Visit note: roofing and cladding fitters, hand-over to design

The customer's crews fold flashings, sills and trim on site. They want a mobile, hand-worked sheet metal brake that also slits the sheet, on a stand that comes apart for the van. There is often no power where they work.

What it has to do:
- Take their stock: coated steel 0.7 mm thick, up to 400 MPa, in lengths of 3.2 m.
- Fold up to 420 mm in from the sheet's rear edge.
- Fold flanges from 12 mm upward, to at least 130°, and close hems.
- Open at least 45 mm at the front, so that bent work comes out.
- Slit the full length while the sheet stays clamped.
- Keep up two folds a minute. One fitter should manage alone, with no more than 300 N at the handles.

Where it lives:
- Outdoors, in rain and dust, from frost to 45 °C in the sun.
- Working height between 700 and 950 mm.
- It must stay put on a smooth floor without being fixed down. Fitters weigh up to 90 kg.
- On the van the longest piece may be 3.6 m. Everything together may weigh 140 kg.

It meets no other machine, only the sheet.

Volume is 400 a year. This is a mid-priced tool: crews compare prices, but they also expect years of use and parts they can replace.

We have an ordinary machine shop with welding, sawing, presses and assembly. Around us are suppliers for castings of all kinds, forgings, mouldings, profiles in metal and plastic, laser cutting, tube bending, heat treatment, grinding, plating, anodising, powder coating and rubber goods, besides the usual catalogue parts.

**Design reasoning**

Sizes are in mm. "Behind" and "below" count from the tip of the clamping nose, level with the bed's top.

**What the sheet asks for**

1. The full-length fold sets the loads. Bending the sheet takes 400 × 0.7² × 3200 / 4 = 157 N m. On a 12 flange that is 157 / 0.012 = 13 kN of leaf force. I estimate that the fold prises the jaw with 16.5 kN, so I clamp with 18.1 kN. With friction, and because the fold turns faster than the leaf, I allow 360 N m at the leaf. These estimates need a test.

**Holding 3.2 m shut without a heavy beam**

2. A clamping beam held only at its ends loses on mass. To sag 1 mm under 18.1 kN it needs a second moment of 5 × 18,100 × 3200³ / (384 × 70,000) = 1.1 × 10⁸ mm⁴. That is a 250 square aluminium box with 13 walls, about 106 kg, and the bed needs another. I use eight C-frames 414 apart, joined by a light bed and a rear rail. The clamping force closes inside each frame.

3. Each frame carries 18.1 / 8 = 2.26 kN at the nose. I estimate 81 MPa at the throat, against a yield of about 120 MPa. Four frames would bear 162 MPa and yield. Every clamping loads the throat afresh, so the casting's fatigue life has still to be worked out.

4. The frames are sand cast in A356 and aged. At 3,200 a year, casting puts metal where the moment is: a 6 web, ribs, and flanges that grow to 14 at the throat. It asks for 2° of draft from a parting in mid-web and 2 of stock on the seats. The tip is solid and 50 wide, because the fold also pulls the bed forward.

5. Bed, leaf, clamping bar, locking bar and rear rail are 6063-T6 extrusions. Every long groove, lip and screw port then comes from the die. The van takes 3.6 m, so the body stays in one piece.

**A hinge where no pin fits**

6. The leaf's axis lies 5.5 behind the nose and 4.5 below the sheet. A pin there breaks through the bed's top at 9 diameter, before it has any eye round it. Pivots at the ends alone would make the leaf a 3.2 m beam again. So a curved horn on the leaf, R17.3 outside and R10.7 inside, slides between a PVC liner of R17.5 and the bed's lip of R10.5. A bead on the horn's spoke turns on the axis. The leaf swings 120° and stops on the lip. It is hard anodised, as it slides.

7. PVC grows more than aluminium: 3239 × 47 × 10⁻⁶ × 30 = 4.6 for 30° of warming. Liner and leaf insert each get 5 of end room.

**Locking in one pull**

8. Eight clamping screws would never keep up two folds a minute. One locking bar with two hand loops drives eight toggle links instead. They rest 4° past centre, with the bar's heel on the frames. The loops' grips stand 682 from the bar's pivot. At 482 the pull would reach 410 N (estimate); now it is 410 × 482 / 682 = 290 N.

9. A link pushes its pair of arms 313 from their pivot, and the nose is 479 away. Each link carries 2.26 × 479 / 313 = 3.5 kN. On two bushes of 8 × 10 that is 22 MPa, which suits dry PTFE-lined bushes.

10. At 2.26 kN a frame and its arms spring about 4.5 at the nose (estimate), so the links must be set for each sheet. An M8 stem turned 14 flats lengthens a link by 14 × 1.25 / 6 = 2.9. The jaw opens 61 at the nose before setting and about 55 after.

11. Past centre the frames' spring throws the loops back. Four levers behind the locking bar carry rubber buffers, which meet the clamping bar.

**Slitting on the same clamp**

12. A full-length pair of 40 × 8 steel blades weighs 16 kg before its guides. A carriage with two 84 discs should weigh 4 to 5 kg. It runs on a 7 bead along the clamping bar and cuts 40 ahead of the nose. The discs overlap by 1 with a 0.1 gap. They are O1 steel at 60 HRC, each on a double-row bearing that holds it square.

13. The bead costs some folding angle. A short flange can lie on the 22° nose, at 158°. A longer one, up to about 160, meets the bead at about 143°. The locked loops stand upright 131 behind the nose, so flanges over 131 / cos 50° = 204 miss 130°. A 1250 sheet folded 420 from its rear edge has a flange of 830, and the grips stop that at about 99°.

**Lifting without tipping**

14. The lower handles end 737 from the hinge: 360 / 0.737 = 490 N. For 300 N they would have to be 1.2 m long, and the hinge is only 815 above the floor.

15. With the handles level, 490 N acts 1.3 m ahead of the rear feet: 637 N m. To balance that, the brake's 1,215 N without the cutter would have to act 0.52 m ahead of those feet, which is almost at the nose and ahead of its centre of gravity. So the fitter stands on two foot rails, and his own feet hold the brake down. On a flat floor the rails lie on the ground. Where it is hollow, he may lift with both feet on the middle of one rail. His 1,000 N and the lift would put 1,490 × 1390 / (4 × 906) = 571 MPa into round 25 × 2.5 tube and bend it. So rails and toes are 30 × 30 × 3 tube in S355, as wide as the posts: 1,490 × 1390 / (4 × 2,340) = 221 MPa, and less with two fitters at the inner handles.

16. The stand is two welded side frames of 30 × 30 × 2, 30 × 30 × 3 and round 25 × 2 tube, joined by two braces and the foot rails with eight bolts.

**How it is made, at 400 a year**

- Long aluminium profiles: extruded, drilled and milled locally; the leaf is hard anodised. Cut edges are broken by hand. Liner and leaf insert: extruded PVC.
- Arms: mitred from a 25 × 51 extrusion. Link heads and link blocks: sawn from solid 6061 profile.
- Nose strip: roll formed from 0.8 stainless, replaceable.
- Pins, sleeves, plugs, axles and discs: turned; running faces ground.
- Stop levers, blade body and bed caps: milled. Cutter grip: sand cast.
- Handles: bent steel tube, plated.
- Stand: sawn tube and angle, MIG welded, powder coated.
- Bought: lined bushes, bearings, buffers, quick pins, clips, tape, tube plugs and fasteners.

**Order of assembly**

1. Weld and coat the side frames; bolt in braces and foot rails.
2. Press in the frames' bushes. Screw the frames to the rear rail, then the bed to their tips.
3. Slide in the liner, then the leaf with its insert and handle blocks. Cap both ends.
4. Lay on the clamping bar with nose strip and tape. Fit arms, sleeves and links.
5. Lay in the locking bar, push each pair of pins home through its window, and clip them. Add plugs, levers and buffers.
6. Set the brake on the stand. Fit the handles, then run on the cutter from the right.

**Check against the brief**

| Target | Verdict |
|---|---|
| 3.2 m of 0.7 steel | Length met: the shortest working strip is 3227. Clamping to be tested |
| 420 behind the fold | Met: 472 for a level sheet |
| Flange from 12 | To be tested: 18.1 kN against an estimated 16.5 |
| 130° | Missed for flanges over about 200, which meet the locked loops: one of 830 stops at about 99°. Will the buyer accept that? Narrower ones to be tested: room for 130° or more, and for about 143° up to 160 |
| Closed hems | To be tested: a wide sheet rests on the bead and may kink |
| 45 opening | Met: about 55 at the highest setting |
| Slit while clamped | To be tested |
| Two folds a minute | To be tested |
| One fitter, 300 N | Missed at full length: 490 N to fold, so two people. Shorter work needs less. Locking takes up to 290 N. That rests on an estimate, so the pull must be measured, and the reach tried to the opened loops, whose grips lie 850 behind the nose. Will the buyer accept a second fitter for full-length folds? |
| Rain, dust, 45 °C | Growth met. Rain and frost not shown: the discs are bare O1, and the clips and stand bolts only blackened, so their rust protection must be settled before release, and hinge and cutter tried wet and frozen. Wear in dust to be tested |
| Height 700 to 950 | Met: 820 |
| Stays put | Met for folding, with the fitter on the foot rails: 0.84 m or more ahead of the rear feet, 637 / 0.84 = 758 N is enough, and the lift adds 490 N to his weight there. Pulling the loops to be tested |
| 3.6 m | Met: 3257 over the screw heads |
| 140 kg | To be weighed: the parts add up to 129 kg, before the damper |
| Middle price | Not costed |
| Years of use | Not shown: the frames' fatigue life comes first, then an endurance test of the toggles and hinge |
| Replaceable parts | Met for most of what wears: the nose strip snaps on, liner and leaf insert slide out, discs and most rollers are screwed on, the leaf roller's pin pulls out, and bushes are pressed in. The hinge's lip and horn are part of bed and leaf, so the endurance test must show that they last |

**Loops that kick**

The opening swing is not safe yet: the model that follows has no damper. That holds up release, and so do the frames' fatigue life, the rust protection and the buyer's answers on folding.

- With grips at 482 the loops would pull back with up to 310 N (estimate) past centre. At 682 it is 310 × 482 / 682 = 219 N, and they rebound if let go. The user must hold them. A damper on the opening swing must take the frames' 18,100 × 0.0045 / 2 = 41 J and another 27 J from 5.6 kg of loops falling 0.5 m, and be tested with the loops let go. Its force, stroke and mounts have still to be worked out.

**Weak spots I accept**

- The links need resetting when the sheet's thickness changes.
- The cutter must come off before the leaf is lifted.

design.py (build123d, millimetres) builds the pieces and their assembly, and ends with product, the parts list, where each made piece names the folder of its shop programs. Its other words: bodies: what moves as one, the first standing still; joins: how the copies of a body hold; joints: a tree, each at 0 in the pose drawn; after: joints that move first; holds_by: the pair that keeps a setting, or hand, or load; stops: copies that meet at the end of a range; loops: pins that close a linkage; order: each copy with the way it comes from, and how far; show: about six seconds of the product at work; comes_out: pulls right out; along: threaded on before the wire is fixed; carries: the load of its use; yearly: how many are made in a year; spec: the ratings, loads, sizes and flows of such a product; tools: tool points with their payload. Part 1 of 3:

FILE: design.py
"""Mobile manual sheet metal brake, 3.2 m, with roller cutter and knock-down stand."""

from math import asin, cos, degrees, radians, sin, sqrt, tan

from build123d import *


# Sections are (y, z) from the tip of the nose, level with the top of the bed. In a list of corners a third
# number rounds that corner, and a number by itself is the radius of an arc to the next corner.

# ---------------------------------------------------------------- main sizes
overall_length = 3250
bed_z = 820
cap_t = 3
bed_length = overall_length - 2 * cap_t
frame_count, frame_pitch = 8, 414
frame_xs = [(k - (frame_count - 1) / 2) * frame_pitch for k in range(frame_count)]
stand_x = 710
clear_m6, clear_m8, clear_m10 = 6.6, 9, 11
pitch, tap_drill = {6: 1, 8: 1.25, 10: 1.5}, {6: 5, 8: 6.8, 10: 8.5}  # ISO 261, coarse
tap_room = 4  # drilled under a blind thread
edge_break, mitre_break = 0.3, 0.2  # profiles too long for the tumbler have their cut edges broken by hand before coating
washer_m8, washer_m10 = 1.6, 2
cover_pilot, cover_pilot_depth, cover_hole = 3.8, 18, 5.3  # for tapping screws 4.8

# ---------------------------------------------------------------- hinge and bed
# The leaf's horn runs between the liner and the lip. A spoke at its tip ends in a bead on the axis, which turns in the step of the socket's roof
hinge_y, hinge_z = 5.5, -4.5
socket_r, liner_r, lip_r, step_r = 21, 17.5, 10.5, 1.5
horn_play = 0.2  # at each running face; the 0.4 across the horn takes up the profiles' scatter
horn_outer_r, horn_inner_r, spoke_bead_r = liner_r - horn_play, lip_r + horn_play, step_r - horn_play
socket_from, socket_to = -57, 74  # degrees from straight down, positive to the rear
liner_from, liner_to, liner_nose_r = -60, 54, 2
lip_front, lip_waist, lip_back, lip_bead_z, lip_heel_z, roof_z = -4.3, -3.7, 0.5, -7.8, -8.8, hinge_z + step_r
lip_from, lip_to = -67, -56  # the running face of the lip's bead
socket_roof = [(17, roof_z, 8), (hinge_y, roof_z), -step_r, (hinge_y - step_r, hinge_z, 0.4), (lip_back, hinge_z, 1)]
bed_front, bed_shoulder, bed_slope_y = -13, (29, 0, 4), 63
bed_chin = [(-6.5, -30.5, 30), (bed_front, -24.5, 8)]
bed_bottom, bed_foot_y = -85, 64
bed_flange_y, bed_flange_t = 80, 6
tip_y, tip_top, tip_bottom, tip_play = 42, -46, -79, 0.1  # a seat for each frame, milled between the bed's flanges
tip_seat_w, tip_seat_r, tip_seat_stock = 68, 6.5, 0.5
channel_top, channel_bottom = tip_top - tip_seat_stock, tip_bottom + tip_seat_stock
top_chamber = [(21.5, -3.5, 0.8), (27, -3.5, 1), (33, -10.5, 0.8), (29, -10.5, 1.5)]
rear_chamber = [(32.5, -12, 1.5), (58, -41, 1.5), (42.5, -41, 2)]
main_chamber = [(29.5, -15.5, 4.5), (39, -40, 20), (39, tip_bottom, 2), (19, tip_bottom, 2), (16.5, -46, 6), (6.5, -32, 6), (19.5, -25.5, 20)]
port_y, port_z, port_d, port_slot = hinge_y, -29, 3.4, 1.8  # for tapping screws 4.2
liner_rib_w, liner_bulb_d = port_slot - 0.4, port_d - 0.5
bulb_drill, bulb_set_back = 5.5, 20  # the bulb ends short of the caps' screws
liner_growth = 5  # between the caps, for 30 degrees of warming
liner_length = bed_length - liner_growth
bed_bolt_y, bed_screw_y, bed_sink_d = 72, 54, 13.5
cap_outline = [(-4, -0.5, 2), (28, -0.5, 6), (62, -39, 3), (62, -43, 2), (7, -43, 6), (bed_front, -24.5, 8), (bed_front, -11, 8)]
cap_hole, cap_peg_h, cap_peg_play = 4.5, 5, 0.25

# ---------------------------------------------------------------- rear rail
rail_size, rail_wall, rail_r = 40, 2.5, 2
rail_y, rail_z = 596, -62
rail_rib_w, rail_rib_t = 14, 10
rail_front, rail_top, rail_bottom = rail_y - rail_size / 2, rail_z + rail_size / 2, rail_z - rail_size / 2

# ---------------------------------------------------------------- C-frames
frame_w, frame_web, frame_flange, frame_rib = 38, 6, 6, 5
throat_flange, bottom_flange, top_flange = 14, 12, 8.5  # the flanges thicken toward the throat, as the moment grows
draft, cast_stock, pocket_r, floor_r = 2, 2, 3, 2
frame_top, frame_bottom, frame_face_y = 144, tip_bottom - cast_stock, 183
throat_y, throat_z, throat_r = 458, 18, 23
throat_from, throat_to = 2, 165  # degrees from straight down, positive to the rear
ring_rib_r, ring_rib_from, ring_rib_to = 79, 51, 230
crown_y, haunch_y, haunch_z = 548, 595, 113  # the slope between top and back
chin_end_y, lower_arm_z, lower_knee_z = 250, -36, -13
tip_end_y, tip_r, tip_run_out = 84, 1, 90
tip_w, tip_flare = 50, 45  # the tip is solid and wider than the frame, to bear the fold's pull on the bed
foot_w, foot_t, foot_bolt_x, foot_seat_x = 90, 8, 32, 22
lug_w, lug_r, lug_root_r, lug_knee, lug_root_z = 24, 9, 8.5, (176, 126, 8), 114
frame_chin, frame_back = 98, 619
brow_y, relief_end_y, relief_z = 188, 202, frame_top + 0.5  # the stock behind the lug is milled off, so that the open locking bar clears it
shoulder_lean = 25  # beside the lug the face leans back above the pin, so that the locking bar can swing on into its buffers
overrun = 5  # of a milled face past the casting
bed_bolt_thread, bed_screw_thread = 20, 17
tooling_holes = [(135, -53), (215, 121), (435, -48), (375, 108), (560, 3), (535, 112)]  # they hold the casting on its fixture
pivot_y, pivot_z = 481, 61
bush_wall, bush_press, pin_bush_length, sleeve_bush_length = 1, 0.06, 10, 15  # two PTFE-lined bushes in each bore of the toggle
pivot_boss_d, pivot_bore = 28, 14
pivot_seat = pivot_bore + 2 * bush_wall
truss = [(tip_run_out, -40), (135, -78), (190, -26), (245, -76), (300, -18), (355, -74), (412, -15)]  # the ribs of the lower arm
back_ribs = [((466, -10), (470, frame_bottom)), ((476, -2), (rail_front, -74)), ((481, 10), (rail_front + 4, -33)),
             ((throat_y + throat_r, 22), (615, 22)), ((520, 66), (590, 112)), ((pivot_y, pivot_z), (500, frame_top)), ((409, 80), (400, frame_top))]
arm_gap, side_play = 40, 0.3
boss_face = arm_gap / 2 - side_play
running_play, slip_play, sleeve_lead = 0.05, 0.1, 0.3

# ---------------------------------------------------------------- clamping bar and pivot arms
jaw_gap = 0.3  # locked and empty, before the links are set
nose_r, nose_angle, strip_t, strip_pinch = 2, 22, 0.8, 0.4
sole_z, core_r = jaw_gap + strip_t, nose_r - strip_t
knee_y, hook_length, hook_angle = 16.5, 4, 12
heel_y, heel_lip, heel_angle = 29, 3, 15
slope_y, slope_z, slope_angle = 21.5, 11, 38
bead_s, bead_n, bead_d = 60, 2.5, 7  # the cutter's rail: along the slope and off it
stop_x, stop_s, stop_head, stop_thread = -1616, 47.5, 10, 10  # a screw's head ends the cut
tape_s, tape_w, tape_t, tape_length, tape_play, tape_groove = 34, 16, 0.3, 3240, 0.2, 0.8
working_length = 3200
tick_pitch, tick_w, tick_depth, tick_margin = 10, 0.5, 0.1, 1
tick_lengths = {100: 13, 50: 9, 10: 5}
arm_z, arm_w, arm_h, arm_wall, arm_r = 41, 25, 51, 4, 14
arm_front, arm_back, arm_chamfer = 80, 513, 10
arm_x, arm_side = (arm_gap + arm_w) / 2, arm_gap / 2 + arm_w
bar_shoulder_y, bar_belly = 70, [(39, 12, 20), (heel_y, 5.5, 1)]
bar_flange_t, bar_rib_t, bar_rib_w, bar_rib_flare = 5, 12, 16, 3
bar_chamber = [(33, 13.5, 2), (89, 32, 1), (89, arm_z - bar_flange_t, 1), (61.5, arm_z - bar_flange_t, 3)]
arm_screw_ys = (98, 143)
key_hole = 14

# ---------------------------------------------------------------- locking bar and links
lock_y, lock_z = 174, 140.5
lug_top, lug_under, lug_nose = lock_z + lug_r, lock_z - lug_r, lock_y - lug_r
lug_neck_angle = 90 + degrees(asin((relief_z + lug_root_r - lock_z) / (lug_r + lug_root_r)))  # where the lug's round runs into the relief
relief_y = lock_y + (lug_r + lug_root_r) * sin(radians(lug_neck_angle))
lock_length, lock_w, lock_h, lock_wall, lock_r = 3066, 40, 44, 3, 15
crank, lobe_r, lobe_reach = 29, 7.5, 10.3
strut_t, strut_h, strut_void = 3, 17, 6.8  # the strut takes the links' thrust straight from one row of pins to the other
lock_mid_y, lock_mid_z = -lobe_reach - lock_w / 2, -crank / 2
pin_d, pin_length, recess_d, recess_mouth, recess_lip_r = 8, 72, 8.15, 4.2, 0.8
pin_seat, pin_lead = pin_d + 2 * bush_wall, 0.8
lock_heel = frame_face_y - lock_y
# One frame near the middle locates the bar lengthwise; the other notches leave room for the scatter of the frames' pitch
locating_x, notch_play = frame_xs[frame_count // 2 - 1], 1.5
notch_sides = {x: lug_w / 2 + (side_play if x == locating_x else notch_play) for x in frame_xs}
knuckle_w, pin_window, keeper_window = 20, 76, 20  # each pair of pins is laid in at its own window and pushed through two knuckles
knuckle_x = notch_sides[locating_x] + knuckle_w
inward = {x: 1 if x < 0 else -1 for x in frame_xs}  # the pins' windows lie toward the middle of the bar
lock_gaps = [sorted((x + way * start, x + way * end)) for x, way in inward.items()
             for start, end in ((-knuckle_x - keeper_window, -knuckle_x), (-notch_sides[x], notch_sides[x]), (knuckle_x, knuckle_x + pin_window))]
keeper_d, keeper_t, keeper_mouth, keeper_groove_d, keeper_groove_w = 12, 0.7, 5.2, 6, 0.8  # DIN 6799, size 6
keeper_x = knuckle_x + side_play
lock_swing = 100
link_y, link_length = 168, 56
link_tilt = degrees(asin((lock_y - link_y) / link_length))
link_z = lock_z - crank - link_length * cos(radians(link_tilt))
link_bore, link_block_r, link_block_top, thread_floor = 12, 12, 32, 12
link_seat = link_bore + 2 * bush_wall
stem_thread, stem_tip, stem_af = 8, 16, 14
stem_hex_z, stem_hex_h = 37, 4.5  # above the arms, so that a spanner swings freely under the locking bar
stem_lead, stem_relief_d, stem_relief_w = 0.8, 6.2, 2.5
piston_bore, piston_top, piston_lead = 14, 48.5, 0.4  # the stem bears on the floor of the head's bore
stem_groove_d, stem_groove_top, stem_groove_w = 9, 46.3, 3
head_foot_z, head_foot_w, head_eye_r = 42, 20, 8
dowel_d, dowel_y = 2.5, 6
dowel_z = stem_groove_top - stem_groove_w / 2
link_plug_d, link_plug_t, link_plug_squeeze, link_plug_z = 4.8, 3, 0.4, 25  # a set screw presses it into the stem's thread, and the setting stays
link_plug_y, set_screw_length = link_plug_squeeze - stem_thread / 2, 6

# ---------------------------------------------------------------- upper handles
loop_w, loop_h, loop_r = 615, 664, 90  # this height keeps the locking pull under 300 N
loop_xs = (-615, 615)
loop_leg_xs = [x + side * loop_w / 2 for x in loop_xs for side in (-1, 1)]
loop_d, loop_wall = 25, 2.5  # a wall this heavy holds the jaw open over three times, or over 2.5 times with the cutter on it
grip_d, grip_bore, grip_length = 33, 24.3, 450  # stretched over the tube
upper_collar, spigot_length, spigot_play, spigot_lead = 10, 55, 0.3, 2
upper_spigot_d, upper_thread, upper_drilled = loop_d - 2 * loop_wall - spigot_play, 16.5, 20
# A lever behind each leg carries a buffer, which meets the back of the raised clamping bar when the loops lie level
lever_w, lever_foot_t, lever_t, lever_toe, lever_play, lever_r = 30, 10, 14, 13, 0.3, 6.5
buffer_d, buffer_h, buffer_thread, buffer_stud = 30, 30, 8, 10  # they take up the frames' spring if the loops are let go past centre
buffer_y, buffer_z = 70, 18  # from the locking bar's pivot
upper_shank_d, upper_shank_length = 16, lock_h + lever_foot_t - 0.2  # the washer nips lever and locking bar and seats on the shank
lever_hole, lever_seat, lever_riser = upper_shank_d + 0.5, lobe_r - lock_h, lock_heel + lever_play
lever_pad, lever_tip, lever_top = buffer_y - buffer_d / 2 - 5, buffer_y + buffer_d / 2, buffer_z + buffer_stud
lever_back = [(lock_mid_y - lever_toe, lever_seat, 1), (lever_riser, lever_seat, lever_r), (lever_riser, lock_mid_z, 4),
              (lever_pad - lever_t, lever_top, 12)]
lever_belly = [(lever_tip, buffer_z, 1), (lever_pad, buffer_z, lever_r), (lever_riser + lever_t / 2, lever_seat - lever_t, 10)]
lever_outline = [*lever_back, (lever_tip, lever_top, 3), *lever_belly, (-lobe_r, lever_seat - lever_t, 10),
                 (lock_mid_y + lever_toe, lever_seat - lever_foot_t, lever_r), (lock_mid_y - lever_toe, lever_seat - lever_foot_t, 2)]
quick_pin_d, quick_pin_hole, plug_pin_hole, quick_pin_at = 6, 6.1, 6.8, 17
upper_pin_grip, lower_pin_grip = 25, 30  # the lower pins float 2, and stand with their ball against the tube

# ---------------------------------------------------------------- leaf, from the hinge axis and square to its box
leaf_end_play = 1  # at each bed cap
leaf_length = bed_length - 2 * leaf_end_play
leaf_hang, leaf_swing = 5, 120  # this swing lays a short flange on the nose, at 158; a long one meets the cutter's rail at 143, and one over 204 the locked loops before 130
leaf_front, leaf_back, leaf_bottom, leaf_wall = -26, 4, -77, 3
leaf_mid = (leaf_front + leaf_back) / 2
leaf_groove = [(leaf_front, -28, 12), (-20, -34.5, 1), (leaf_front, -42, 12)]
leaf_eave = -45  # where the roof of the hollow meets its back wall
leaf_web = [(-20.5, -23, 12), (-20.5, -7.5, 2)]
hollow_roof = [(leaf_back - leaf_wall, -46.5, 2), (-13, -34, 5), (leaf_front + leaf_wall, -44, 8)]
horn_outer_from, horn_outer_to, horn_inner_from = -68, 73, -45
spoke_back, spoke_corner = 1.1, 11  # over and behind the axis as the leaf hangs
neck_under, neck_over = 25, 143  # where the spoke meets its bead
insert_seat = [(leaf_front, 2.6), (-21.4, 0.4), (-15.6, -1.5), (-11.6, -6.2)]
insert_face = [(-10.6, -5.3, 0.4), (-15.5, 1, 6), (leaf_front, 4.7, 0.8)]  # its crown lifts flanges down to 10 from below
insert_bead, insert_bead_d, insert_root, insert_neck, insert_play = (-22.2, -3.2), 3.4, (-20.2, 0.4), 2.2, 0.3
insert_pin_d, insert_pin_length, insert_pin_z = 2, 10, -3.5  # a spring pin across each end of the groove keeps the insert in
insert_pin_x, insert_pin_drilled = leaf_length / 2 - 4, 14
insert_length = 2 * insert_pin_x - insert_pin_d - liner_growth
lower_pitch = 646
lower_xs = [(k - 1.5) * lower_pitch for k in range(4)]
leaf_screw_z, leaf_screw_pitch = -62, 36
block_length, block_top, block_play = 100, -47.5, 0.3
shank_d, shank_length, shank_lead, shank_root, lower_collar = 18, 30, 1, 0.8, 4
shank_sink_d = shank_d + 2 * shank_root
lower_d, lower_wall, lower_r, lower_angle = 28, 2, 75, 55
lower_spigot_d = lower_d - 2 * lower_wall - spigot_play
lower_drop, lower_offset, lower_end = 385, 120, 175
lower_knee = lower_drop + lower_offset / tan(radians(lower_angle))
lower_reach = lower_knee + lower_end

# ---------------------------------------------------------------- cutter, x from the discs' axes
cutter_x = 1207
cut_y = -40
body_t, body_left, body_right, body_top, body_bottom = 26, -42, 126, 100, -72
body_front, body_back = cut_y - body_t / 2, cut_y + body_t / 2
body_outline = [(body_left, body_top, 2), (body_left, 32, 5), (-16, 0, 9), (body_left + 3, -18, 20), (body_left + 7, body_bottom, 18),
                (96, body_bottom, 4), (body_right, -26, 4), (body_right, body_top, 2)]
slot_w = 5  # the clamped sheet passes level behind the cut; the offcut is led down in front of it
sheet_slot = [(body_left, 1), (body_right + slot_w, 1)]
offcut_slot = [(body_left, -1), (14, -1), (body_right + slot_w, -22)]
disc_d, disc_t, disc_bevel, disc_overlap, disc_gap = 84, 11, 3, 1, 0.1
disc_z = (disc_d - disc_overlap) / 2
disc_recess_d, disc_relief = 90, 0.5
recess_depth, recess_end_x, recess_end_z = body_t / 2 + disc_relief, 24, 64  # where the recesses' walls are cut off blunt
bearing_bore, bearing_d, bearing_w, bearing_ring_d = 10, 30, 14, 16.4  # ISO 15, size 3200: two rows of balls hold the disc square
disc_flange, disc_hole, disc_seat, disc_lead, disc_root, disc_land = 2, 26, bearing_d - 0.02, 0.5, 0.5, 1
hub_d, hub_t = 42, disc_flange + bearing_w
axle_d, axle_journal, axle_length, axle_af, axle_head = bearing_bore - 0.01, 26.5, 36, 17, 4  # g6 in the bearing and the body
axle_thread, axle_lead, axle_relief_d, axle_relief_w = 10, 1, 7.7, 3
spacer_d, spacer_hole = 15, 10.2
spacer_t = disc_relief + disc_gap / 2 + disc_flange  # ground to set the gap between the discs
body_screws = [(-34, 89), (34, 89)]
cutter_grip_x, cutter_grip_w, cutter_grip_top = 102, 32, 170
grip_foot_t, grip_toe, grip_bolt_z, grip_spot_d = 12, 70, 82, 16
grip_post_y, grip_post_w, grip_post_seat, grip_sink_d = 44, 18, 160, 11
grip_neck_z, grip_brow, grip_bow_r, grip_edge_r = 105, (-76, 166, 10), 50, 5.5
grip_window, grip_window_r = (-68, 144, 8), 45
carriage_top, carriage_wall, carriage_skin, carriage_thread = 117, 12, 6, 14
carriage_brow_z, carriage_lip_t, carriage_under, carriage_sole = 106, 4, 62, 10
carriage_roof = [(20, carriage_top, 20), (52, carriage_top, 4), (70, 94, 6), (88, 86, 1.5), (87, 82, 1.5), (76, 86, 1.5)]
carriage_n, carriage_pad_ss = 9.2, (87, 65)  # the pad for the guide rollers: off the slope, and along it
counter_n, counter_pad_ss = 19.7, (59, 37)  # the pad for the counter rollers
carriage_s, carriage_foot_n, carriage_waist_n = 1, 8, 34  # the face for the support rollers: along the slope, and off it
carriage_notch_n = 20  # their holes are drilled and tapped from a notch in the sole
carriage_toe_y, carriage_knee_y, carriage_heel_y = -12, 18, 29
front_chamber = [(body_back + carriage_skin, 15, 2), (-6, 23, 3), (-6, 39, 8), (15, 68, 8), (39, 72, 3), (39, 111, 3), (20, 111, 14),
                 (body_back + carriage_wall, 103, 2), (body_back + carriage_wall, 74, 3), (body_back + carriage_skin, 68, 3)]
back_chamber = [(49, 68, 2), (61, 68, 3), (72.5, 77, 2), (49, 109, 1.5)]
axle_nut_room = 22
# The bead runs between guide and counter rollers. One leads on an arm, so that three or more grip it from end to end of the cut
guide_xs, roller_xs = (-88, 12, 106), (-4, 106)
lead_size, lead_ends, lead_steps, lead_screw_xs = 20, (-97, -4), (-73, -46), (-34, -12)  # the arm
lead_relief = 3  # off the arm's side, so that only rollers touch the bead
guide_d, guide_w, guide_root_d, guide_bore, eccentric = 26, 13, 20, 12, 0.75
guide_s = bead_s + (bead_d + guide_root_d) / 2
pad_screw_xs = [*lead_screw_xs, *[x + eccentric for x in guide_xs[1:]]]
support_d, support_w, support_bore = 28, 13, 10
counter_d, counter_w, counter_sink_d, counter_thread = 24, 18.8, 16, 12  # its bush's flange and screw lie inside it
counter_s = bead_s - (bead_d + counter_d) / 2
groove_r, support_edge = bead_d / 2 + 0.1, 0.5
roller_play, bush_flange, bush_flange_d, bush_af, bush_hole = 0.2, 2, 15, 17, 6.2
leaf_roller_x, leaf_roller_z, leaf_roller_d, leaf_roller_w = 72, -54.5, 32, 8
leaf_roller_y = hinge_y + leaf_front / cos(radians(leaf_hang)) + (hinge_z - leaf_roller_z) * tan(radians(leaf_hang)) - leaf_roller_d / 2
leaf_roller_flare = leaf_roller_w * tan(radians(leaf_hang))  # its cone lies on the hanging leaf
roller_pocket = (43, leaf_roller_w + 2 * roller_play, 22)  # length, width, depth
roller_pin_d, roller_pin_hole, roller_pin_length, roller_pin_drilled = 6, 5.97, 28, 30
cover_t, cover_waist = 3, (9, 34, 15)
cover_screws = [(44, 78), (1, 27)]

# ---------------------------------------------------------------- stand, z from the floor
leg_size, leg_wall, leg_r = 30, 2, 3
round_d, round_wall = 25, 2
foot_rail_wall, foot_rail_r = 3, 6  # rails and toes: on hollow ground both feet may stand on the middle of one rail
post_y, knee_z, leg_lean = -175, 195, 20
front_seat, rear_seat, seat_length = (70, 40, 5), (45, 30, 5), 80  # angles: flat leg, upright leg, wall
front_seat_z = bed_z + bed_bottom - front_seat[2]
seat_play = 1.5  # the rear angle locates the brake; the front one leaves room for the weldment's scatter
front_seat_y = bed_foot_y + seat_play + front_seat[2]
rear_seat_z = bed_z + rail_bottom - rear_seat[2]
rear_seat_y = rail_front - rear_seat[2]
seat_bolt_x, seat_bolt_y, seat_nut_h = 29, 49, 6.5  # the bed's web keeps the front bolts' square nuts from turning
seat_bolt_xs = [side * stand_x + way * seat_bolt_x for side in (-1, 1) for way in (-1, 1)]
front_seat_holes, rear_seat_holes = front_seat_y - seat_bolt_y, rail_y - rear_seat_y
rear_leg_y = rear_seat_y - leg_size / 2
top_rail_z = rear_seat_z + leg_size / 2
side_rail_z = 110
vent_d, vent_at = 4, 40  # for welding
side_rail_length = rear_leg_y - post_y - leg_size
brace_zs = (232, 700)
stand_sleeve_d, stand_sleeve_hole = 12, 12.2  # the sleeves keep the bolts from crushing the tubes
brace_length, brace_end_t, brace_end_play = 2 * stand_x - leg_size, 10, 0.2
toe_length, toe_holes = 240, (80, 220)
toe_y = post_y - leg_size / 2
# Square tubes: length on the axis, and the lean of the first and the last cut
front_post_cut = (knee_z, 0, leg_lean / 2)
front_leg_cut = ((front_seat_z - knee_z) / cos(radians(leg_lean)), -leg_lean / 2, -leg_lean)
rear_leg_cut, top_rail_cut = (top_rail_z, 0, -45), (rear_leg_y - front_seat_y, 0, 45)

UP, DOWN, LEFT, RIGHT, FRONT, BACK = (0, 0, 1), (0, 0, -1), (-1, 0, 0), (1, 0, 0), (0, -1, 0), (0, 1, 0)
ON_BASE, HANGING = (Align.CENTER, Align.CENTER, Align.MIN), (Align.CENTER, Align.CENTER, Align.MAX)
SLOPE = Location((0, slope_y, slope_z), (slope_angle, 0, 0))  # the foot of the clamping bar's slope


# ================================================================ drawing aids
def at(x, y, z, out=UP):
    """A place whose z axis points out of the work."""
    return Location(Plane((x, y, z), z_dir=out))


def outline(*steps):
    """A face through corners (u, v) or (u, v, radius); a number between two is an arc, clockwise if positive."""
    corners = [step for step in steps if isinstance(step, tuple)]
    with BuildSketch() as sketch:
        with BuildLine():
            last, arc = corners[0], None
            for step in (*steps[1:], corners[0]):
                if not isinstance(step, tuple):
                    arc = step
                    continue
                if arc:
                    RadiusArc(last[:2], step[:2], arc)
                else:
                    Line(last[:2], step[:2])
                last, arc = step, None
        make_face()
        for corner in corners:
            if len(corner) == 3:
                fillet(sketch.vertices().sort_by_distance((*corner[:2], 0))[0], corner[2])
    return sketch.sketch


def strip(start, end, width):
    """A rib or neck of even width from one point to another."""
    run = Vector(end) - Vector(start)
    with BuildSketch() as sketch:
        with Locations(Vector(start) + run / 2):
            Rectangle(run.length, width, rotation=run.get_signed_angle(Vector(1, 0)))
    return sketch.sketch


class Bore(BasePartObject):
    """A hole that starts at its place and goes into the work; a blind one ends in the drill's point."""

    def __init__(self, d, depth, blind=False):
        tip = depth + (d / 2 / tan(radians(59)) if blind else 0)
        half = Face(Wire.make_polygon([(0, 0, 0), (d / 2, 0, 0), (d / 2, 0, -depth), (0, 0, -tip)]))
        super().__init__(Solid.revolve(half, 360, Axis.Z), mode=Mode.SUBTRACT)


class Cut(BasePartObject):
    """A milled step or pocket between two opposite corners."""

    def __init__(self, low, high):
        super().__init__(Solid.make_box(*(Vector(high) - Vector(low)), Plane(low)), mode=Mode.SUBTRACT)


def polar(r, angle, centre=(hinge_y, hinge_z)):
    """A point about the hinge, the angle counted from straight down toward the rear."""
    return centre[0] + r * sin(radians(angle)), centre[1] - r * cos(radians(angle))


def turned(u, v, angle, origin):
    a = radians(angle)
    return origin[0] + u * cos(a) - v * sin(a), origin[1] + u * sin(a) + v * cos(a)


def on_slope(s, n):
    """A point s up the clamping bar's slope and n above it."""
    return turned(s, n, slope_angle, (slope_y, slope_z))


def on_leaf(u, v):
    """A point of the hanging leaf."""
    return turned(u, v, leaf_hang, (hinge_y, hinge_z))


def rims(part, *ends):
    """The outer edges of a round piece's lowest (0) and highest (-1) face."""
    return [edge for end in ends for edge in part.faces().filter_by(Plane.XY).sort_by(Axis.Z)[end].outer_wire().edges()]


def cut_edges(part):
    """The edges where a profile along x is sawn off or notched."""
    return part.faces().filter_by(Plane.YZ).edges()


def nose_corners(angle):
    """Apex and knee of the wedge inside the nose strip."""
    apex_y = nose_r - core_r / tan(radians(angle / 2))
    return (apex_y, sole_z), (knee_y, sole_z + (knee_y - apex_y) * tan(radians(angle)))


# ================================================================ frame
def lip_sole():
    """Heel and toe of the underside of the bed's lip, which is the leaf's upper stop."""
    return (lip_back, lip_heel_z), polar(lip_r, lip_to)


def make_bed():
    flange_top, mouth, (heel, toe) = tip_top + bed_flange_t, polar(socket_r, socket_from), lip_sole()
    rest_y, rest_z = on_leaf(leaf_back, leaf_eave + 1)  # the wall that the hanging leaf rests on
    with BuildPart() as bed:
        with BuildSketch(Plane.YZ):
            add(outline(
                (lip_front, 0, 0.8), bed_shoulder, (bed_slope_y, flange_top, 1),
                # The flanges that take the frames' tips
                (bed_flange_y, flange_top, 0.5), (bed_flange_y, channel_top, 1), (tip_y, channel_top, 0.5),
                (tip_y, channel_bottom, 0.5), (bed_foot_y, channel_bottom, 1), (bed_foot_y, bed_bottom, 1),
                # The front
                (rest_y + (rest_z - bed_bottom) * tan(radians(leaf_hang)), bed_bottom, 1), (rest_y, rest_z, 2), *bed_chin,
                # The socket and its lip
                (bed_front, mouth[1], 0.5), (*mouth, 0.5), -socket_r, (*polar(socket_r, socket_to), 3), *socket_roof,
                (*heel, 1), (*toe, 0.6), lip_r, (*polar(lip_r, lip_from), 0.4), (lip_waist, lip_bead_z, 0.4)))
            add([outline(*chamber) for chamber in (top_chamber, rear_chamber, main_chamber)], mode=Mode.SUBTRACT)
            with Locations((port_y, port_z)):
                Circle(port_d / 2, mode=Mode.SUBTRACT)
            add(strip((port_y, port_z), polar(liner_r, 0), port_slot), mode=Mode.SUBTRACT)
        extrude(amount=bed_length / 2, both=True)
        chamfer(cut_edges(bed), edge_break)
        with BuildSketch(Plane.XZ.offset(-tip_y)):
            with Locations(*[(x, (tip_top + tip_bottom) / 2) for x in frame_xs]):
                RectangleRounded(tip_seat_w, tip_top - tip_bottom, tip_seat_r)
        extrude(amount=bed_flange_y - tip_y, dir=BACK, mode=Mode.SUBTRACT)
        with Locations(*[at(x, bed_bolt_y, flange_top) for x in frame_xs]):
            Bore(clear_m8, bed_flange_t)
        with Locations(*[at(x, bed_screw_y, bed_bottom, DOWN) for x in frame_xs]):
            CounterSinkHole(clear_m6 / 2, bed_sink_d / 2, bed_flange_t, 90)
        with Locations(*[at(x, seat_bolt_y, bed_bottom, DOWN) for x in seat_bolt_xs]):
            Bore(clear_m8, channel_bottom - bed_bottom)
    return bed.part


def make_hinge_liner():
    with BuildPart() as liner:
        with BuildSketch(Plane.YZ):
            add(outline((*polar(socket_r, liner_from), liner_nose_r), -socket_r, (*polar(socket_r, liner_to), 0.5),
                        (*polar(liner_r, liner_to), 0.5), liner_r, (*polar(liner_r, liner_from), 0.8)))
            add(strip(polar(socket_r - 1, 0), (port_y, port_z), liner_rib_w))
            with Locations((port_y, port_z)):
                Circle(liner_bulb_d / 2)
        extrude(amount=liner_length / 2, both=True)
        with Locations(at(-liner_length / 2, port_y, port_z, LEFT), at(liner_length / 2, port_y, port_z, RIGHT)):
            Bore(bulb_drill, bulb_set_back, blind=True)
    return liner.part


def make_right_bed_cap():
    """Its origin is on the end of the bed. A screw holds it to the port, and a peg in the rear chamber keeps it from turning."""
    with BuildPart() as cap:
        with BuildSketch(Plane.YZ):
            add(outline(*rear_chamber))
            offset(amount=-cap_peg_play)
        extrude(amount=-cap_peg_h)
        with BuildSketch(Plane.YZ):
            add(outline(*cap_outline))
            with Locations((port_y, port_z)):
                Circle(cap_hole / 2, mode=Mode.SUBTRACT)
        extrude(amount=cap_t)
    return cap.part


def make_left_bed_cap():
    with BuildPart() as cap:
        mirror(make_right_bed_cap(), about=Plane.YZ)
    return cap.part


def make_rear_rail():
    with BuildPart() as rail:
        with BuildSketch(Plane.YZ):
            RectangleRounded(rail_size, rail_size, rail_r)
            inside, rib_side, rib_face = rail_size / 2 - rail_wall, rail_rib_w / 2, rail_size / 2 - rail_rib_t
            half = [(inside, -inside, 1), (inside, inside, 1), (rib_side + 2, inside, 2), (rib_side, rib_face, 1)]
            add(outline(*half, *[(-y, z, r) for y, z, r in reversed(half)]), mode=Mode.SUBTRACT)
        extrude(amount=overall_length / 2, both=True)
        chamfer(cut_edges(rail), edge_break)
        with Locations(*[at(x + side * foot_bolt_x, 0, rail_size / 2) for x in frame_xs for side in (-1, 1)]):
            Bore(8, rail_rib_t)  # M8
        with Locations(*[at(x, 0, rail_size / 2) for x in seat_bolt_xs]):
            Bore(8, rail_rib_t)  # M8
        with Locations(*[at(x, 0, -rail_size / 2, DOWN) for x in seat_bolt_xs]):
            Bore(clear_m8, rail_wall)
    return rail.part


def frame_pockets():
    """The hollows between a frame's flange and ribs."""
    f, throat, rim, heel = frame_flange, (throat_y, throat_z), throat_r + throat_flange, rail_top + foot_t + 5
    with BuildSketch() as pockets:
        add(outline(
            (tip_run_out + f, frame_bottom + f), (throat_y, frame_bottom + bottom_flange), (rail_front - f, frame_bottom + f),
            (rail_front - f, heel, 4), (frame_back - 2 - f, heel), (haunch_y - f, haunch_z - 4, 24), (crown_y - 2, frame_top - top_flange, 34),
            (frame_face_y + 2 * f, frame_top - f), (frame_face_y + 2 * f, frame_chin + f), (chin_end_y + 1, frame_chin + f, 60),
            polar(rim, throat_to, throat), rim, polar(rim, throat_from, throat), (chin_end_y, lower_knee_z - (f + throat_flange) / 2, 60),
            (tip_run_out + f, lower_arm_z - f)))
        for start, end in (*zip(truss, truss[1:]), *back_ribs):
            add(strip(start, end, frame_rib), mode=Mode.SUBTRACT)
        outer, inner = ring_rib_r + frame_rib / 2, ring_rib_r - frame_rib / 2
        add(outline(polar(outer, ring_rib_from, throat), -outer, polar(outer, ring_rib_to, throat), polar(inner, ring_rib_to, throat), inner,
                    polar(inner, ring_rib_from, throat)), mode=Mode.SUBTRACT)
        with Locations((pivot_y, pivot_z)):
            Circle(pivot_boss_d / 2 + 1, mode=Mode.SUBTRACT)
        add(strip(throat, (pivot_y, pivot_z), frame_rib), mode=Mode.SUBTRACT)
    return pockets.sketch


def blunt(face, r):
    """A pocket with all its sharp corners rounded."""
    with BuildSketch() as sketch:
        add(face)
        offset(amount=-r, kind=Kind.ARC)
        offset(amount=r, kind=Kind.ARC)
    return sketch.sketch


def cored(face):
    """What the sand leaves hollow over a pocket's floor: drafted, with the floor's edge rounded."""
    with BuildPart() as room:
        extrude(face, amount=tip_w / 2, dir=RIGHT, taper=-draft)
        fillet(room.faces().sort_by(Axis.X)[0].edges(), floor_r)
    return room.part


def half_frame_casting():
    """The right half as cast, drafted from the parting in the middle of the web, with stock on its seats."""
    throat, stock = (throat_y, throat_z), cast_stock
    with BuildPart() as casting:
        with BuildSketch(Plane.YZ):
            add(outline(
                (tip_y - stock, frame_bottom, 3), (rail_front + stock, frame_bottom, 3), (rail_front + stock, rail_top - stock, 3),
                (frame_back, rail_top - stock, 2), (haunch_y, haunch_z, 30), (crown_y, frame_top, 40), (relief_end_y, frame_top, 20),
                (brow_y, lug_top + stock, 10), (frame_face_y - stock, lug_top + stock), (frame_face_y - stock, frame_chin, 5),
                (chin_end_y, frame_chin, 54), polar(throat_r, throat_to, throat), throat_r, polar(throat_r, throat_from, throat),
                (chin_end_y, lower_knee_z, 70), (tip_end_y + 10, lower_arm_z, 5), (tip_end_y + 2, tip_top + stock, 3),
                (tip_y - stock, tip_top + stock, 3)))
        extrude(amount=tip_w / 2, taper=draft)
        with BuildSketch():  # behind the tip the side falls back to the frame's width
            add(outline((tip_w / 2, tip_run_out), (tip_w / 2, frame_back), (frame_w / 2, frame_back), (frame_w / 2, tip_run_out + tip_flare)))
        extrude(amount=lug_top + overrun, both=True, mode=Mode.SUBTRACT)
        add([cored(Plane.YZ.offset(frame_web / 2) * blunt(pocket, pocket_r)) for pocket in frame_pockets().faces() if pocket.area > 150],
            mode=Mode.SUBTRACT)
        with BuildSketch(Plane.YZ):  # side flange on the rear rail
            with Locations((rail_y, rail_top + foot_t / 2)):
                RectangleRounded(rail_size - 2, foot_t + 3 * stock, 3)
        extrude(amount=foot_w / 2, taper=draft)
        with BuildSketch(Plane.YZ):  # boss between the pivot arms
            with Locations((pivot_y, pivot_z)):
                Circle(pivot_boss_d / 2)
        extrude(amount=boss_face + stock, taper=draft)
        with BuildSketch(Plane.YZ):
            with Locations((pivot_y, pivot_z)):
                Circle(pivot_seat / 2 - stock)
        extrude(amount=boss_face + stock, taper=-draft, mode=Mode.SUBTRACT)
        with BuildSketch(Plane.YZ):  # lug for the locking bar
            nose, root = lug_nose - stock, frame_face_y + 2
            add(outline((root, lug_top + stock), (nose, lug_top + stock, lug_r), (nose, lug_under + 1.5, 7), lug_knee, (root, lug_root_z)))
        extrude(amount=lug_w / 2 + stock, taper=draft)
        fillet(casting.edges().sort_by_distance((lug_w / 2 + stock, frame_face_y - stock, lock_z))[0], floor_r)
    return casting.part


def make_c_frame():
    half, sole, tip_air, lug_air = tip_w / 2, tip_bottom + tip_play, tip_y - overrun, lug_nose - overrun
    lug_neck, relief_end = polar(lug_r, lug_neck_angle, (lock_y, lock_z)), relief_end_y + overrun
    with BuildPart() as frame:
        add(half_frame_casting())
        with BuildSketch(Plane.YZ):
            # Milled round the tip, for the bed
            add(outline((tip_run_out, sole, lug_root_r), (tip_y, sole, tip_r), (tip_y, tip_top, tip_r), (tip_run_out, tip_top, lug_root_r),
                        (tip_run_out, 0), (tip_air, 0), (tip_air, sole - 2 * lug_root_r), (tip_run_out, sole - 2 * lug_root_r)))
            # Milled round the lug; the face is the locking bar's stop past centre
            add(outline((frame_face_y, frame_chin - overrun), (frame_face_y, lug_under, lug_root_r), (lock_y, lug_under), lug_r, (lug_nose, lock_z),
                        lug_r, lug_neck, -lug_root_r, (relief_y, relief_z), (relief_end, relief_z), (relief_end, lug_top + overrun),
                        (lug_air, lug_top + overrun), (lug_air, frame_chin - overrun)))
        extrude(amount=half, dir=RIGHT, mode=Mode.SUBTRACT)
        with BuildSketch(Plane.YZ.offset(lug_w / 2)):  # milled beside the lug
            add(outline((lug_air, frame_chin), (frame_face_y, frame_chin), (frame_face_y, lock_z),
                        (frame_face_y + lug_r * tan(radians(shoulder_lean)), lug_top), (lug_air, lug_top)))
        extrude(amount=half, dir=RIGHT, mode=Mode.SUBTRACT)
        # Milled faces: the boss, the seats of the rear rail and of its bolt's washer
        Cut((boss_face, pivot_y - pivot_boss_d, pivot_z - pivot_boss_d), (foot_w, pivot_y + pivot_boss_d, pivot_z + pivot_boss_d))
        Cut((0, rail_front, frame_bottom), (foot_w, frame_back + overrun, rail_top))
        Cut((foot_seat_x, rail_front, rail_top + foot_t), (foot_w, frame_back, rail_top + foot_t + overrun))
        mirror(about=Plane.YZ)
        with Locations(*[at(frame_web / 2, y, z, RIGHT) for y, z in tooling_holes]):
            Bore(clear_m6, frame_web)
        with Locations(at(arm_gap / 2, pivot_y, pivot_z, RIGHT)):
            Bore(pivot_seat, arm_gap)
        with Locations(at(lug_w / 2, lock_y, lock_z, RIGHT)):
            Bore(pin_seat, lug_w)
        with Locations(*[at(side * foot_bolt_x, rail_y, rail_top + foot_t) for side in (-1, 1)]):
            Bore(clear_m8, foot_t)
        with Locations(at(0, bed_bolt_y, tip_top)):
            Bore(8, bed_bolt_thread)  # M8
            Bore(tap_drill[8], bed_bolt_thread + tap_room, blind=True)
        with Locations(at(0, bed_screw_y, tip_bottom, DOWN)):
            Bore(6, bed_screw_thread)  # M6
            Bore(tap_drill[6], bed_screw_thread + tap_room, blind=True)
    return frame.part


# ================================================================ leaf
def insert_bead_section(play=0):
    with BuildSketch() as bead:
        with Locations(insert_bead):
            Circle((insert_bead_d - play) / 2)
        add(strip(insert_bead, insert_root, insert_neck - play))
    return bead.sketch


def make_leaf():
    """At the end of the swing the horn is hooked round the bed's lip, and its spoke lies flat on the lip's sole."""
    axis, floor = (0, 0), leaf_bottom + leaf_wall
    heel, toe = [turned(y - hinge_y, z - hinge_z, leaf_swing - leaf_hang, axis) for y, z in lip_sole()]
    root = Vector(toe) + (Vector(toe) - Vector(heel)).normalized() * horn_play
    with BuildPart() as leaf:
        with BuildSketch(Plane.YZ):
            add(outline(
                *reversed(insert_seat), *leaf_groove, (leaf_front, leaf_bottom, 2), (leaf_back, leaf_bottom, 2), (leaf_back, leaf_eave, 3), *leaf_web,
                # The horn's back, the spoke with its bead and stop face, and the horn's inside
                (*polar(horn_outer_r, horn_outer_from, axis), 1.5), -horn_outer_r, (*polar(horn_outer_r, horn_outer_to, axis), 0.8),
                (*turned(spoke_corner, spoke_back, -leaf_hang, axis), 8), polar(spoke_bead_r, neck_over, axis), -spoke_bead_r, (-spoke_bead_r, 0),
                -spoke_bead_r, (*polar(spoke_bead_r, neck_under, axis), 0.4), heel, (root.X, root.Y, 0.4),
                horn_inner_r, (*polar(horn_inner_r, horn_inner_from, axis), 4)))
            add(insert_bead_section(), mode=Mode.SUBTRACT)
            add(outline((leaf_front + leaf_wall, floor, 0.5), (leaf_back - leaf_wall, floor, 0.5), *hollow_roof), mode=Mode.SUBTRACT)
        extrude(amount=leaf_length / 2, both=True)
        chamfer(cut_edges(leaf), edge_break)
        with Locations(*[at(x, leaf_mid, leaf_bottom, DOWN) for x in lower_xs]):
            CounterSinkHole(shank_d / 2, shank_sink_d / 2, leaf_wall, 90)
        with Locations(*[at(x + k * leaf_screw_pitch, leaf_front, leaf_screw_z, FRONT) for x in lower_xs for k in (-1, 0, 1)]):
            Bore(clear_m8, leaf_wall)
        with Locations(*[at(side * insert_pin_x, leaf_front, insert_pin_z, FRONT) for side in (-1, 1)]):
            Bore(insert_pin_d, insert_pin_drilled)
    return leaf.part


def make_leaf_insert():
    with BuildPart() as insert:
        with BuildSketch(Plane.YZ):
            add(outline(*insert_seat, *insert_face))
            add(insert_bead_section(insert_play))
        extrude(amount=insert_length / 2, both=True)
    return insert.part


def make_handle_block():
    front, back, floor = leaf_front + leaf_wall, leaf_back - leaf_wall - block_play, leaf_bottom + leaf_wall
    with BuildPart() as block:
        with BuildSketch(Plane.YZ):
            add(outline((front, floor, 1), (back, floor, 1), (back, block_top, 1), (front, block_top, 1)))
        extrude(amount=block_length / 2, both=True)
        with Locations(at(0, leaf_mid, floor, DOWN)):
            Bore(shank_d, block_top - floor)
        with Locations(at(0, front, leaf_screw_z, FRONT)):
            Bore(clear_m8, leaf_mid - front)
        with Locations(*[at(side * leaf_screw_pitch, front, leaf_screw_z, FRONT) for side in (-1, 1)]):
            Bore(8, back - front)  # M8
    return block.part


def make_lower_plug():
    """Its collar lies under the leaf at z = 0; the handle goes over the spigot below."""
    with BuildPart() as plug:
        Cylinder((shank_d - slip_play) / 2, shank_length, align=ON_BASE)
        Cylinder(lower_d / 2, lower_collar, align=HANGING)
        fillet(plug.edges().filter_by(GeomType.CIRCLE).sort_by_distance((0, 0, 0))[0], shank_root)
        Cylinder(lower_spigot_d / 2, lower_collar + spigot_length, align=HANGING)
        chamfer(rims(plug, 0), spigot_lead)
        chamfer(rims(plug, -1), shank_lead)
        with Locations(at(0, -shank_d / 2, leaf_screw_z - leaf_bottom, FRONT)):
            Bore(8, shank_d)  # M8
        with Locations(at(lower_d / 2, 0, -lower_collar - quick_pin_at, RIGHT)):
            Bore(plug_pin_hole, lower_d)
    return plug.part


def make_lower_handle():
    with BuildPart() as handle:
        with BuildLine(Plane.YZ):
            FilletPolyline((0, 0), (0, -lower_drop), (-lower_offset, -lower_knee), (-lower_offset, -lower_reach), radius=lower_r)
        with BuildSketch():
            Circle(lower_d / 2)
            Circle(lower_d / 2 - lower_wall, mode=Mode.SUBTRACT)
        sweep()
        with Locations(at(lower_d / 2, 0, -quick_pin_at, RIGHT)):
            Hole(quick_pin_hole / 2, lower_d + 1)
    return handle.part


# ================================================================ jaw
def make_clamping_bar():
    rib_z, flange_z = arm_z - bar_rib_t, arm_z - bar_flange_t
    (first_rib, first_rib_end), (last_rib, back) = [(y - bar_rib_w / 2, y + bar_rib_w / 2) for y in arm_screw_ys]
    tape_from, tape_to = tape_s - tape_w / 2 - tape_play, tape_s + tape_w / 2 + tape_play
    nose_apex, nose_knee = nose_corners(nose_angle)
    notch_z = nose_knee[1] - (slope_y - knee_y) * tan(radians(hook_angle))
    with BuildPart() as bar:
        with BuildSketch(Plane.YZ):
            add(outline(
                # The nose, and the slope with the tape's groove
                (*nose_apex, core_r), (*nose_knee, core_r), (slope_y, notch_z, 0.4), (slope_y, slope_z, 0.5),
                on_slope(tape_from, 0), on_slope(tape_from, -tape_groove), on_slope(tape_to, -tape_groove), on_slope(tape_to, 0),
                on_slope(bead_s, 0), on_slope(bead_s, -2), (bar_shoulder_y, arm_z, 1),
                # The flange, with a rib under each row of screws
                (back, arm_z, 1), (back, rib_z, 1), (last_rib, rib_z, 2), (last_rib - bar_rib_flare, flange_z, 2),
                (first_rib_end + bar_rib_flare, flange_z, 2), (first_rib_end, rib_z, 2), (first_rib, rib_z, 3),
                # The belly and the heel
                *bar_belly, (heel_y, sole_z + heel_lip * tan(radians(heel_angle)), 0.4), (heel_y - heel_lip, sole_z, core_r)))
            with Locations(on_slope(bead_s, bead_n)):
                Circle(bead_d / 2)
            add(outline(*bar_chamber), mode=Mode.SUBTRACT)
        extrude(amount=bed_length / 2, both=True)
        chamfer(cut_edges(bar), edge_break)
        with Locations(*[at(x + side * arm_x, y, arm_z) for x in frame_xs for side in (-1, 1) for y in arm_screw_ys]):
            Bore(8, arm_z - rib_z)  # M8
        with Locations(SLOPE * at(stop_x, stop_s, 0)):
            Bore(6, stop_thread)  # M6
    return bar.part


def make_nose_strip():
    """Formed a little tighter than the nose, so that it grips; its two edges snap in behind knee and heel."""
    angle = nose_angle - strip_pinch
    apex, knee = nose_corners(angle)
    outer_apex = (nose_r - nose_r / tan(radians(angle / 2)), jaw_gap)
    outer_knee = turned(-strip_t * tan(radians((angle + hook_angle) / 2)), strip_t, -hook_angle, knee)
    heel = (heel_y - heel_lip, sole_z)
    outer_heel = (heel[0] + strip_t * tan(radians(heel_angle / 2)), jaw_gap)
    with BuildPart() as nose:
        with BuildSketch(Plane.YZ):
            add(outline(
                turned(hook_length, 0, -hook_angle, knee), (*knee, core_r), (*apex, core_r), (*heel, core_r),
                turned(heel_lip, 0, heel_angle, heel), turned(heel_lip, -strip_t, heel_angle, heel), (*outer_heel, nose_r),
                (*outer_apex, nose_r), (*outer_knee, nose_r), turned(hook_length, strip_t, -hook_angle, knee)))
        extrude(amount=bed_length / 2, both=True)
    return nose.part


def make_right_arm():
    """Its origin is on the pivot, in the face that lies toward the frame."""
    front, back, floor, roof = arm_front - pivot_y, arm_back - pivot_y, arm_z - pivot_z, arm_z + arm_h - pivot_z
    w = arm_wall
    with BuildPart() as arm:
        with BuildSketch(Plane.XZ.offset(-back)):
            add(outline((0, floor, 1), (arm_w, floor, 1), (arm_w, roof, arm_r), (0, roof, 2)))
            add(outline((w, floor + w, 1), (arm_w - w, floor + w, 1), (arm_w - w, roof - w, arm_r - w), (w, roof - w, 1)), mode=Mode.SUBTRACT)
        extrude(amount=back - front)
        split(bisect_by=Plane((0, front, floor), z_dir=(0, 1, -1)))
        split(bisect_by=Plane((0, back, roof - arm_chamfer), z_dir=(0, -1, -1)))
        fillet(arm.faces().filter_by(lambda face: abs(face.normal_at().Y) > 0.5).edges(), mitre_break)
        with Locations(at(arm_w, 0, 0, RIGHT)):
            Bore(pivot_bore, arm_w)
        with Locations(at(arm_w, link_y - pivot_y, link_z - pivot_z, RIGHT)):
            Bore(link_bore, arm_w)
        with Locations(*[at(arm_w / 2, y - pivot_y, floor, DOWN) for y in arm_screw_ys]):
            Bore(clear_m8, w)
        with Locations(at(arm_w / 2, arm_screw_ys[1] - pivot_y, roof)):
            Bore(key_hole, arm_r)
    return arm.part


def make_left_arm():
    with BuildPart() as arm:
        mirror(make_right_arm(), about=Plane.YZ)
    return arm.part


def sleeve(bore, hole):
    """It runs through both arms, so that its bolt can be drawn tight without crushing them."""
    with BuildPart() as tube:
        Cylinder((bore - running_play) / 2, 2 * arm_side)
        chamfer(rims(tube, 0, -1), sleeve_lead)
        Hole(hole / 2)
    return tube.part


def make_pivot_sleeve():
    return sleeve(pivot_bore, clear_m10)


def make_link_sleeve():
    return sleeve(link_bore, clear_m8)


# ================================================================ links, from their lower pivot
def make_link_block():
    r = link_block_r
    with BuildPart() as block:
        with BuildSketch(Plane.YZ):
            Circle(r)
            add(outline((-r, 0), (r, 0), (r, link_block_top, 2), (-r, link_block_top, 2)))
            Circle(link_seat / 2, mode=Mode.SUBTRACT)
        extrude(amount=arm_gap / 2 - side_play, both=True)
        with Locations(at(0, 0, link_block_top)):
            Bore(stem_thread, link_block_top - thread_floor)  # M8
            Bore(tap_drill[stem_thread], link_block_top)
        with Locations(at(0, -r, link_plug_z, FRONT)):
            Bore(6, r)  # M6
    return block.part

def make_link_stem():
    with BuildPart() as stem:
        with Locations((0, 0, stem_tip)):
            Cylinder(stem_thread / 2, stem_hex_z - stem_tip, align=ON_BASE)  # M8
        with BuildSketch(Plane.XY.offset(stem_hex_z)):
            RegularPolygon(stem_af / 2, 6, major_radius=False)
        extrude(amount=stem_hex_h)
        with Locations((0, 0, piston_top)):
            Cylinder((piston_bore - slip_play) / 2, piston_top - stem_hex_z - stem_hex_h, align=HANGING)
        chamfer(rims(stem, 0), stem_lead)
        chamfer(rims(stem, -1), piston_lead)
        with BuildSketch(Plane.XZ):  # the dowel's groove and the thread's relief
            with Locations((stem_groove_d / 2, stem_groove_top)):
                Rectangle(stem_af, stem_groove_w, align=(Align.MIN, Align.MAX))
            with Locations((stem_relief_d / 2, stem_hex_z)):
                Rectangle(stem_af, stem_relief_w, align=(Align.MIN, Align.MAX))
        revolve(axis=Axis.Z, mode=Mode.SUBTRACT)
    return stem.part


def make_link_head():
    with BuildPart() as head:
        with BuildSketch(Plane.YZ):
            add(outline((-head_foot_w / 2, head_foot_z, 1), (head_foot_w / 2, head_foot_z, 1), (head_eye_r, link_length), (-head_eye_r, link_length)))
            with Locations((0, link_length)):
                Circle(head_eye_r)
                Circle(pin_seat / 2, mode=Mode.SUBTRACT)
        extrude(amount=lug_w / 2, both=True)
        with Locations(at(0, 0, head_foot_z, DOWN)):
            Bore(piston_bore, piston_top - head_foot_z)
        with Locations(at(lug_w / 2, dowel_y, dowel_z, RIGHT)):
            Bore(dowel_d, lug_w)
    return head.part


def make_link_plug():
    with BuildPart() as plug:
        Cylinder(link_plug_d / 2, link_plug_t, align=ON_BASE)
    return plug.part


# ================================================================ locking bar, from its pivot
def on_notch_floor(edge):
    return abs(edge.center().Y + lobe_reach) < 0.1


def make_locking_bar():
    with BuildPart() as bar:
        with BuildSketch(Plane.YZ) as profile:
            front, top, bottom = -lobe_reach - lock_w, lobe_r, -crank - lobe_r
            add(outline((front, top, lock_r), (0, top), (0, bottom), (front, bottom, lock_r)))
            with Locations((-strut_t - strut_void / 2, lock_mid_z)):
                SlotOverall(strut_h, strut_void, rotation=90, mode=Mode.SUBTRACT)
            heel_top, heel_under = lobe_r - crank, recess_mouth / 2 - crank
            add(outline((0, heel_under), (lock_heel, heel_under, 1), (lock_heel, heel_top, 1), (0, heel_top)))  # the stop past centre
            with Locations((0, 0), (0, -crank)):
                Circle(lobe_r)
                Circle(recess_d / 2, mode=Mode.SUBTRACT)
                Rectangle(lock_heel, recess_mouth, align=(Align.MIN, Align.CENTER), mode=Mode.SUBTRACT)
            fillet(profile.vertices().filter_by_position(Axis.X, recess_d / 2, lobe_r), recess_lip_r)
            with Locations((lock_mid_y, lock_mid_z)):
                RectangleRounded(lock_w - 2 * lock_wall, lock_h - 2 * lock_wall, lock_r - lock_wall, mode=Mode.SUBTRACT)
        extrude(amount=lock_length / 2, both=True)
        for start, end in lock_gaps:
            Cut((start, -lobe_reach, bottom), (end, lock_heel, top))
        flank_edges, floor_edges = cut_edges(bar).filter_by(on_notch_floor, reverse=True), bar.edges().filter_by(Axis.X).filter_by(on_notch_floor)
        chamfer(flank_edges + floor_edges, edge_break)
        with Locations(*[at(x, lock_mid_y, top) for x in loop_leg_xs]):
            CounterSinkHole(upper_shank_d / 2, upper_shank_d / 2 + shank_root, lock_h, 90)
    return bar.part


def make_stop_lever():
    """Its foot is bolted under the locking bar by a handle's plug, and the bar's heel keeps it from turning."""
    with BuildPart() as lever:
        with BuildSketch(Plane.YZ):
            add(outline(*lever_outline))
        extrude(amount=lever_w / 2, both=True)
        with Locations((0, lock_mid_y, lever_seat)):
            Bore(lever_hole, lever_foot_t)
        with Locations((0, buffer_y, lever_top)):
            Bore(buffer_thread, buffer_stud)  # M8
    return lever.part


def make_bar_pin():
    with BuildPart() as pin:
        Cylinder((pin_d - running_play) / 2, pin_length)
        chamfer(rims(pin, 0, -1), pin_lead)
        with BuildSketch(Plane.XZ):
            with Locations(*[(keeper_groove_d / 2, side * (keeper_x + keeper_groove_w / 2)) for side in (-1, 1)]):
                Rectangle(pin_d, keeper_groove_w, align=(Align.MIN, Align.CENTER))
        revolve(axis=Axis.Z, mode=Mode.SUBTRACT)
    return pin.part


def make_upper_plug():
    """Its collar stands on the locking bar at z = 0. The shank bears in both walls, and keeps the bolt from crushing them."""
    with BuildPart() as plug:
        Cylinder((upper_shank_d - slip_play) / 2, upper_shank_length, align=HANGING)
        Cylinder(loop_d / 2, upper_collar, align=ON_BASE)
        fillet(plug.edges().filter_by(GeomType.CIRCLE).sort_by_distance((0, 0, 0))[0], shank_root)
        Cylinder(upper_spigot_d / 2, upper_collar + spigot_length, align=ON_BASE)
        chamfer(rims(plug, 0), shank_lead)
        chamfer(rims(plug, -1), spigot_lead)
        with Locations(at(0, 0, -upper_shank_length, DOWN)):
            Bore(10, upper_thread)  # M10
            Bore(tap_drill[10], upper_drilled, blind=True)
        with Locations(at(loop_d / 2, 0, upper_collar + quick_pin_at, RIGHT)):
            Bore(plug_pin_hole, loop_d)
    return plug.part
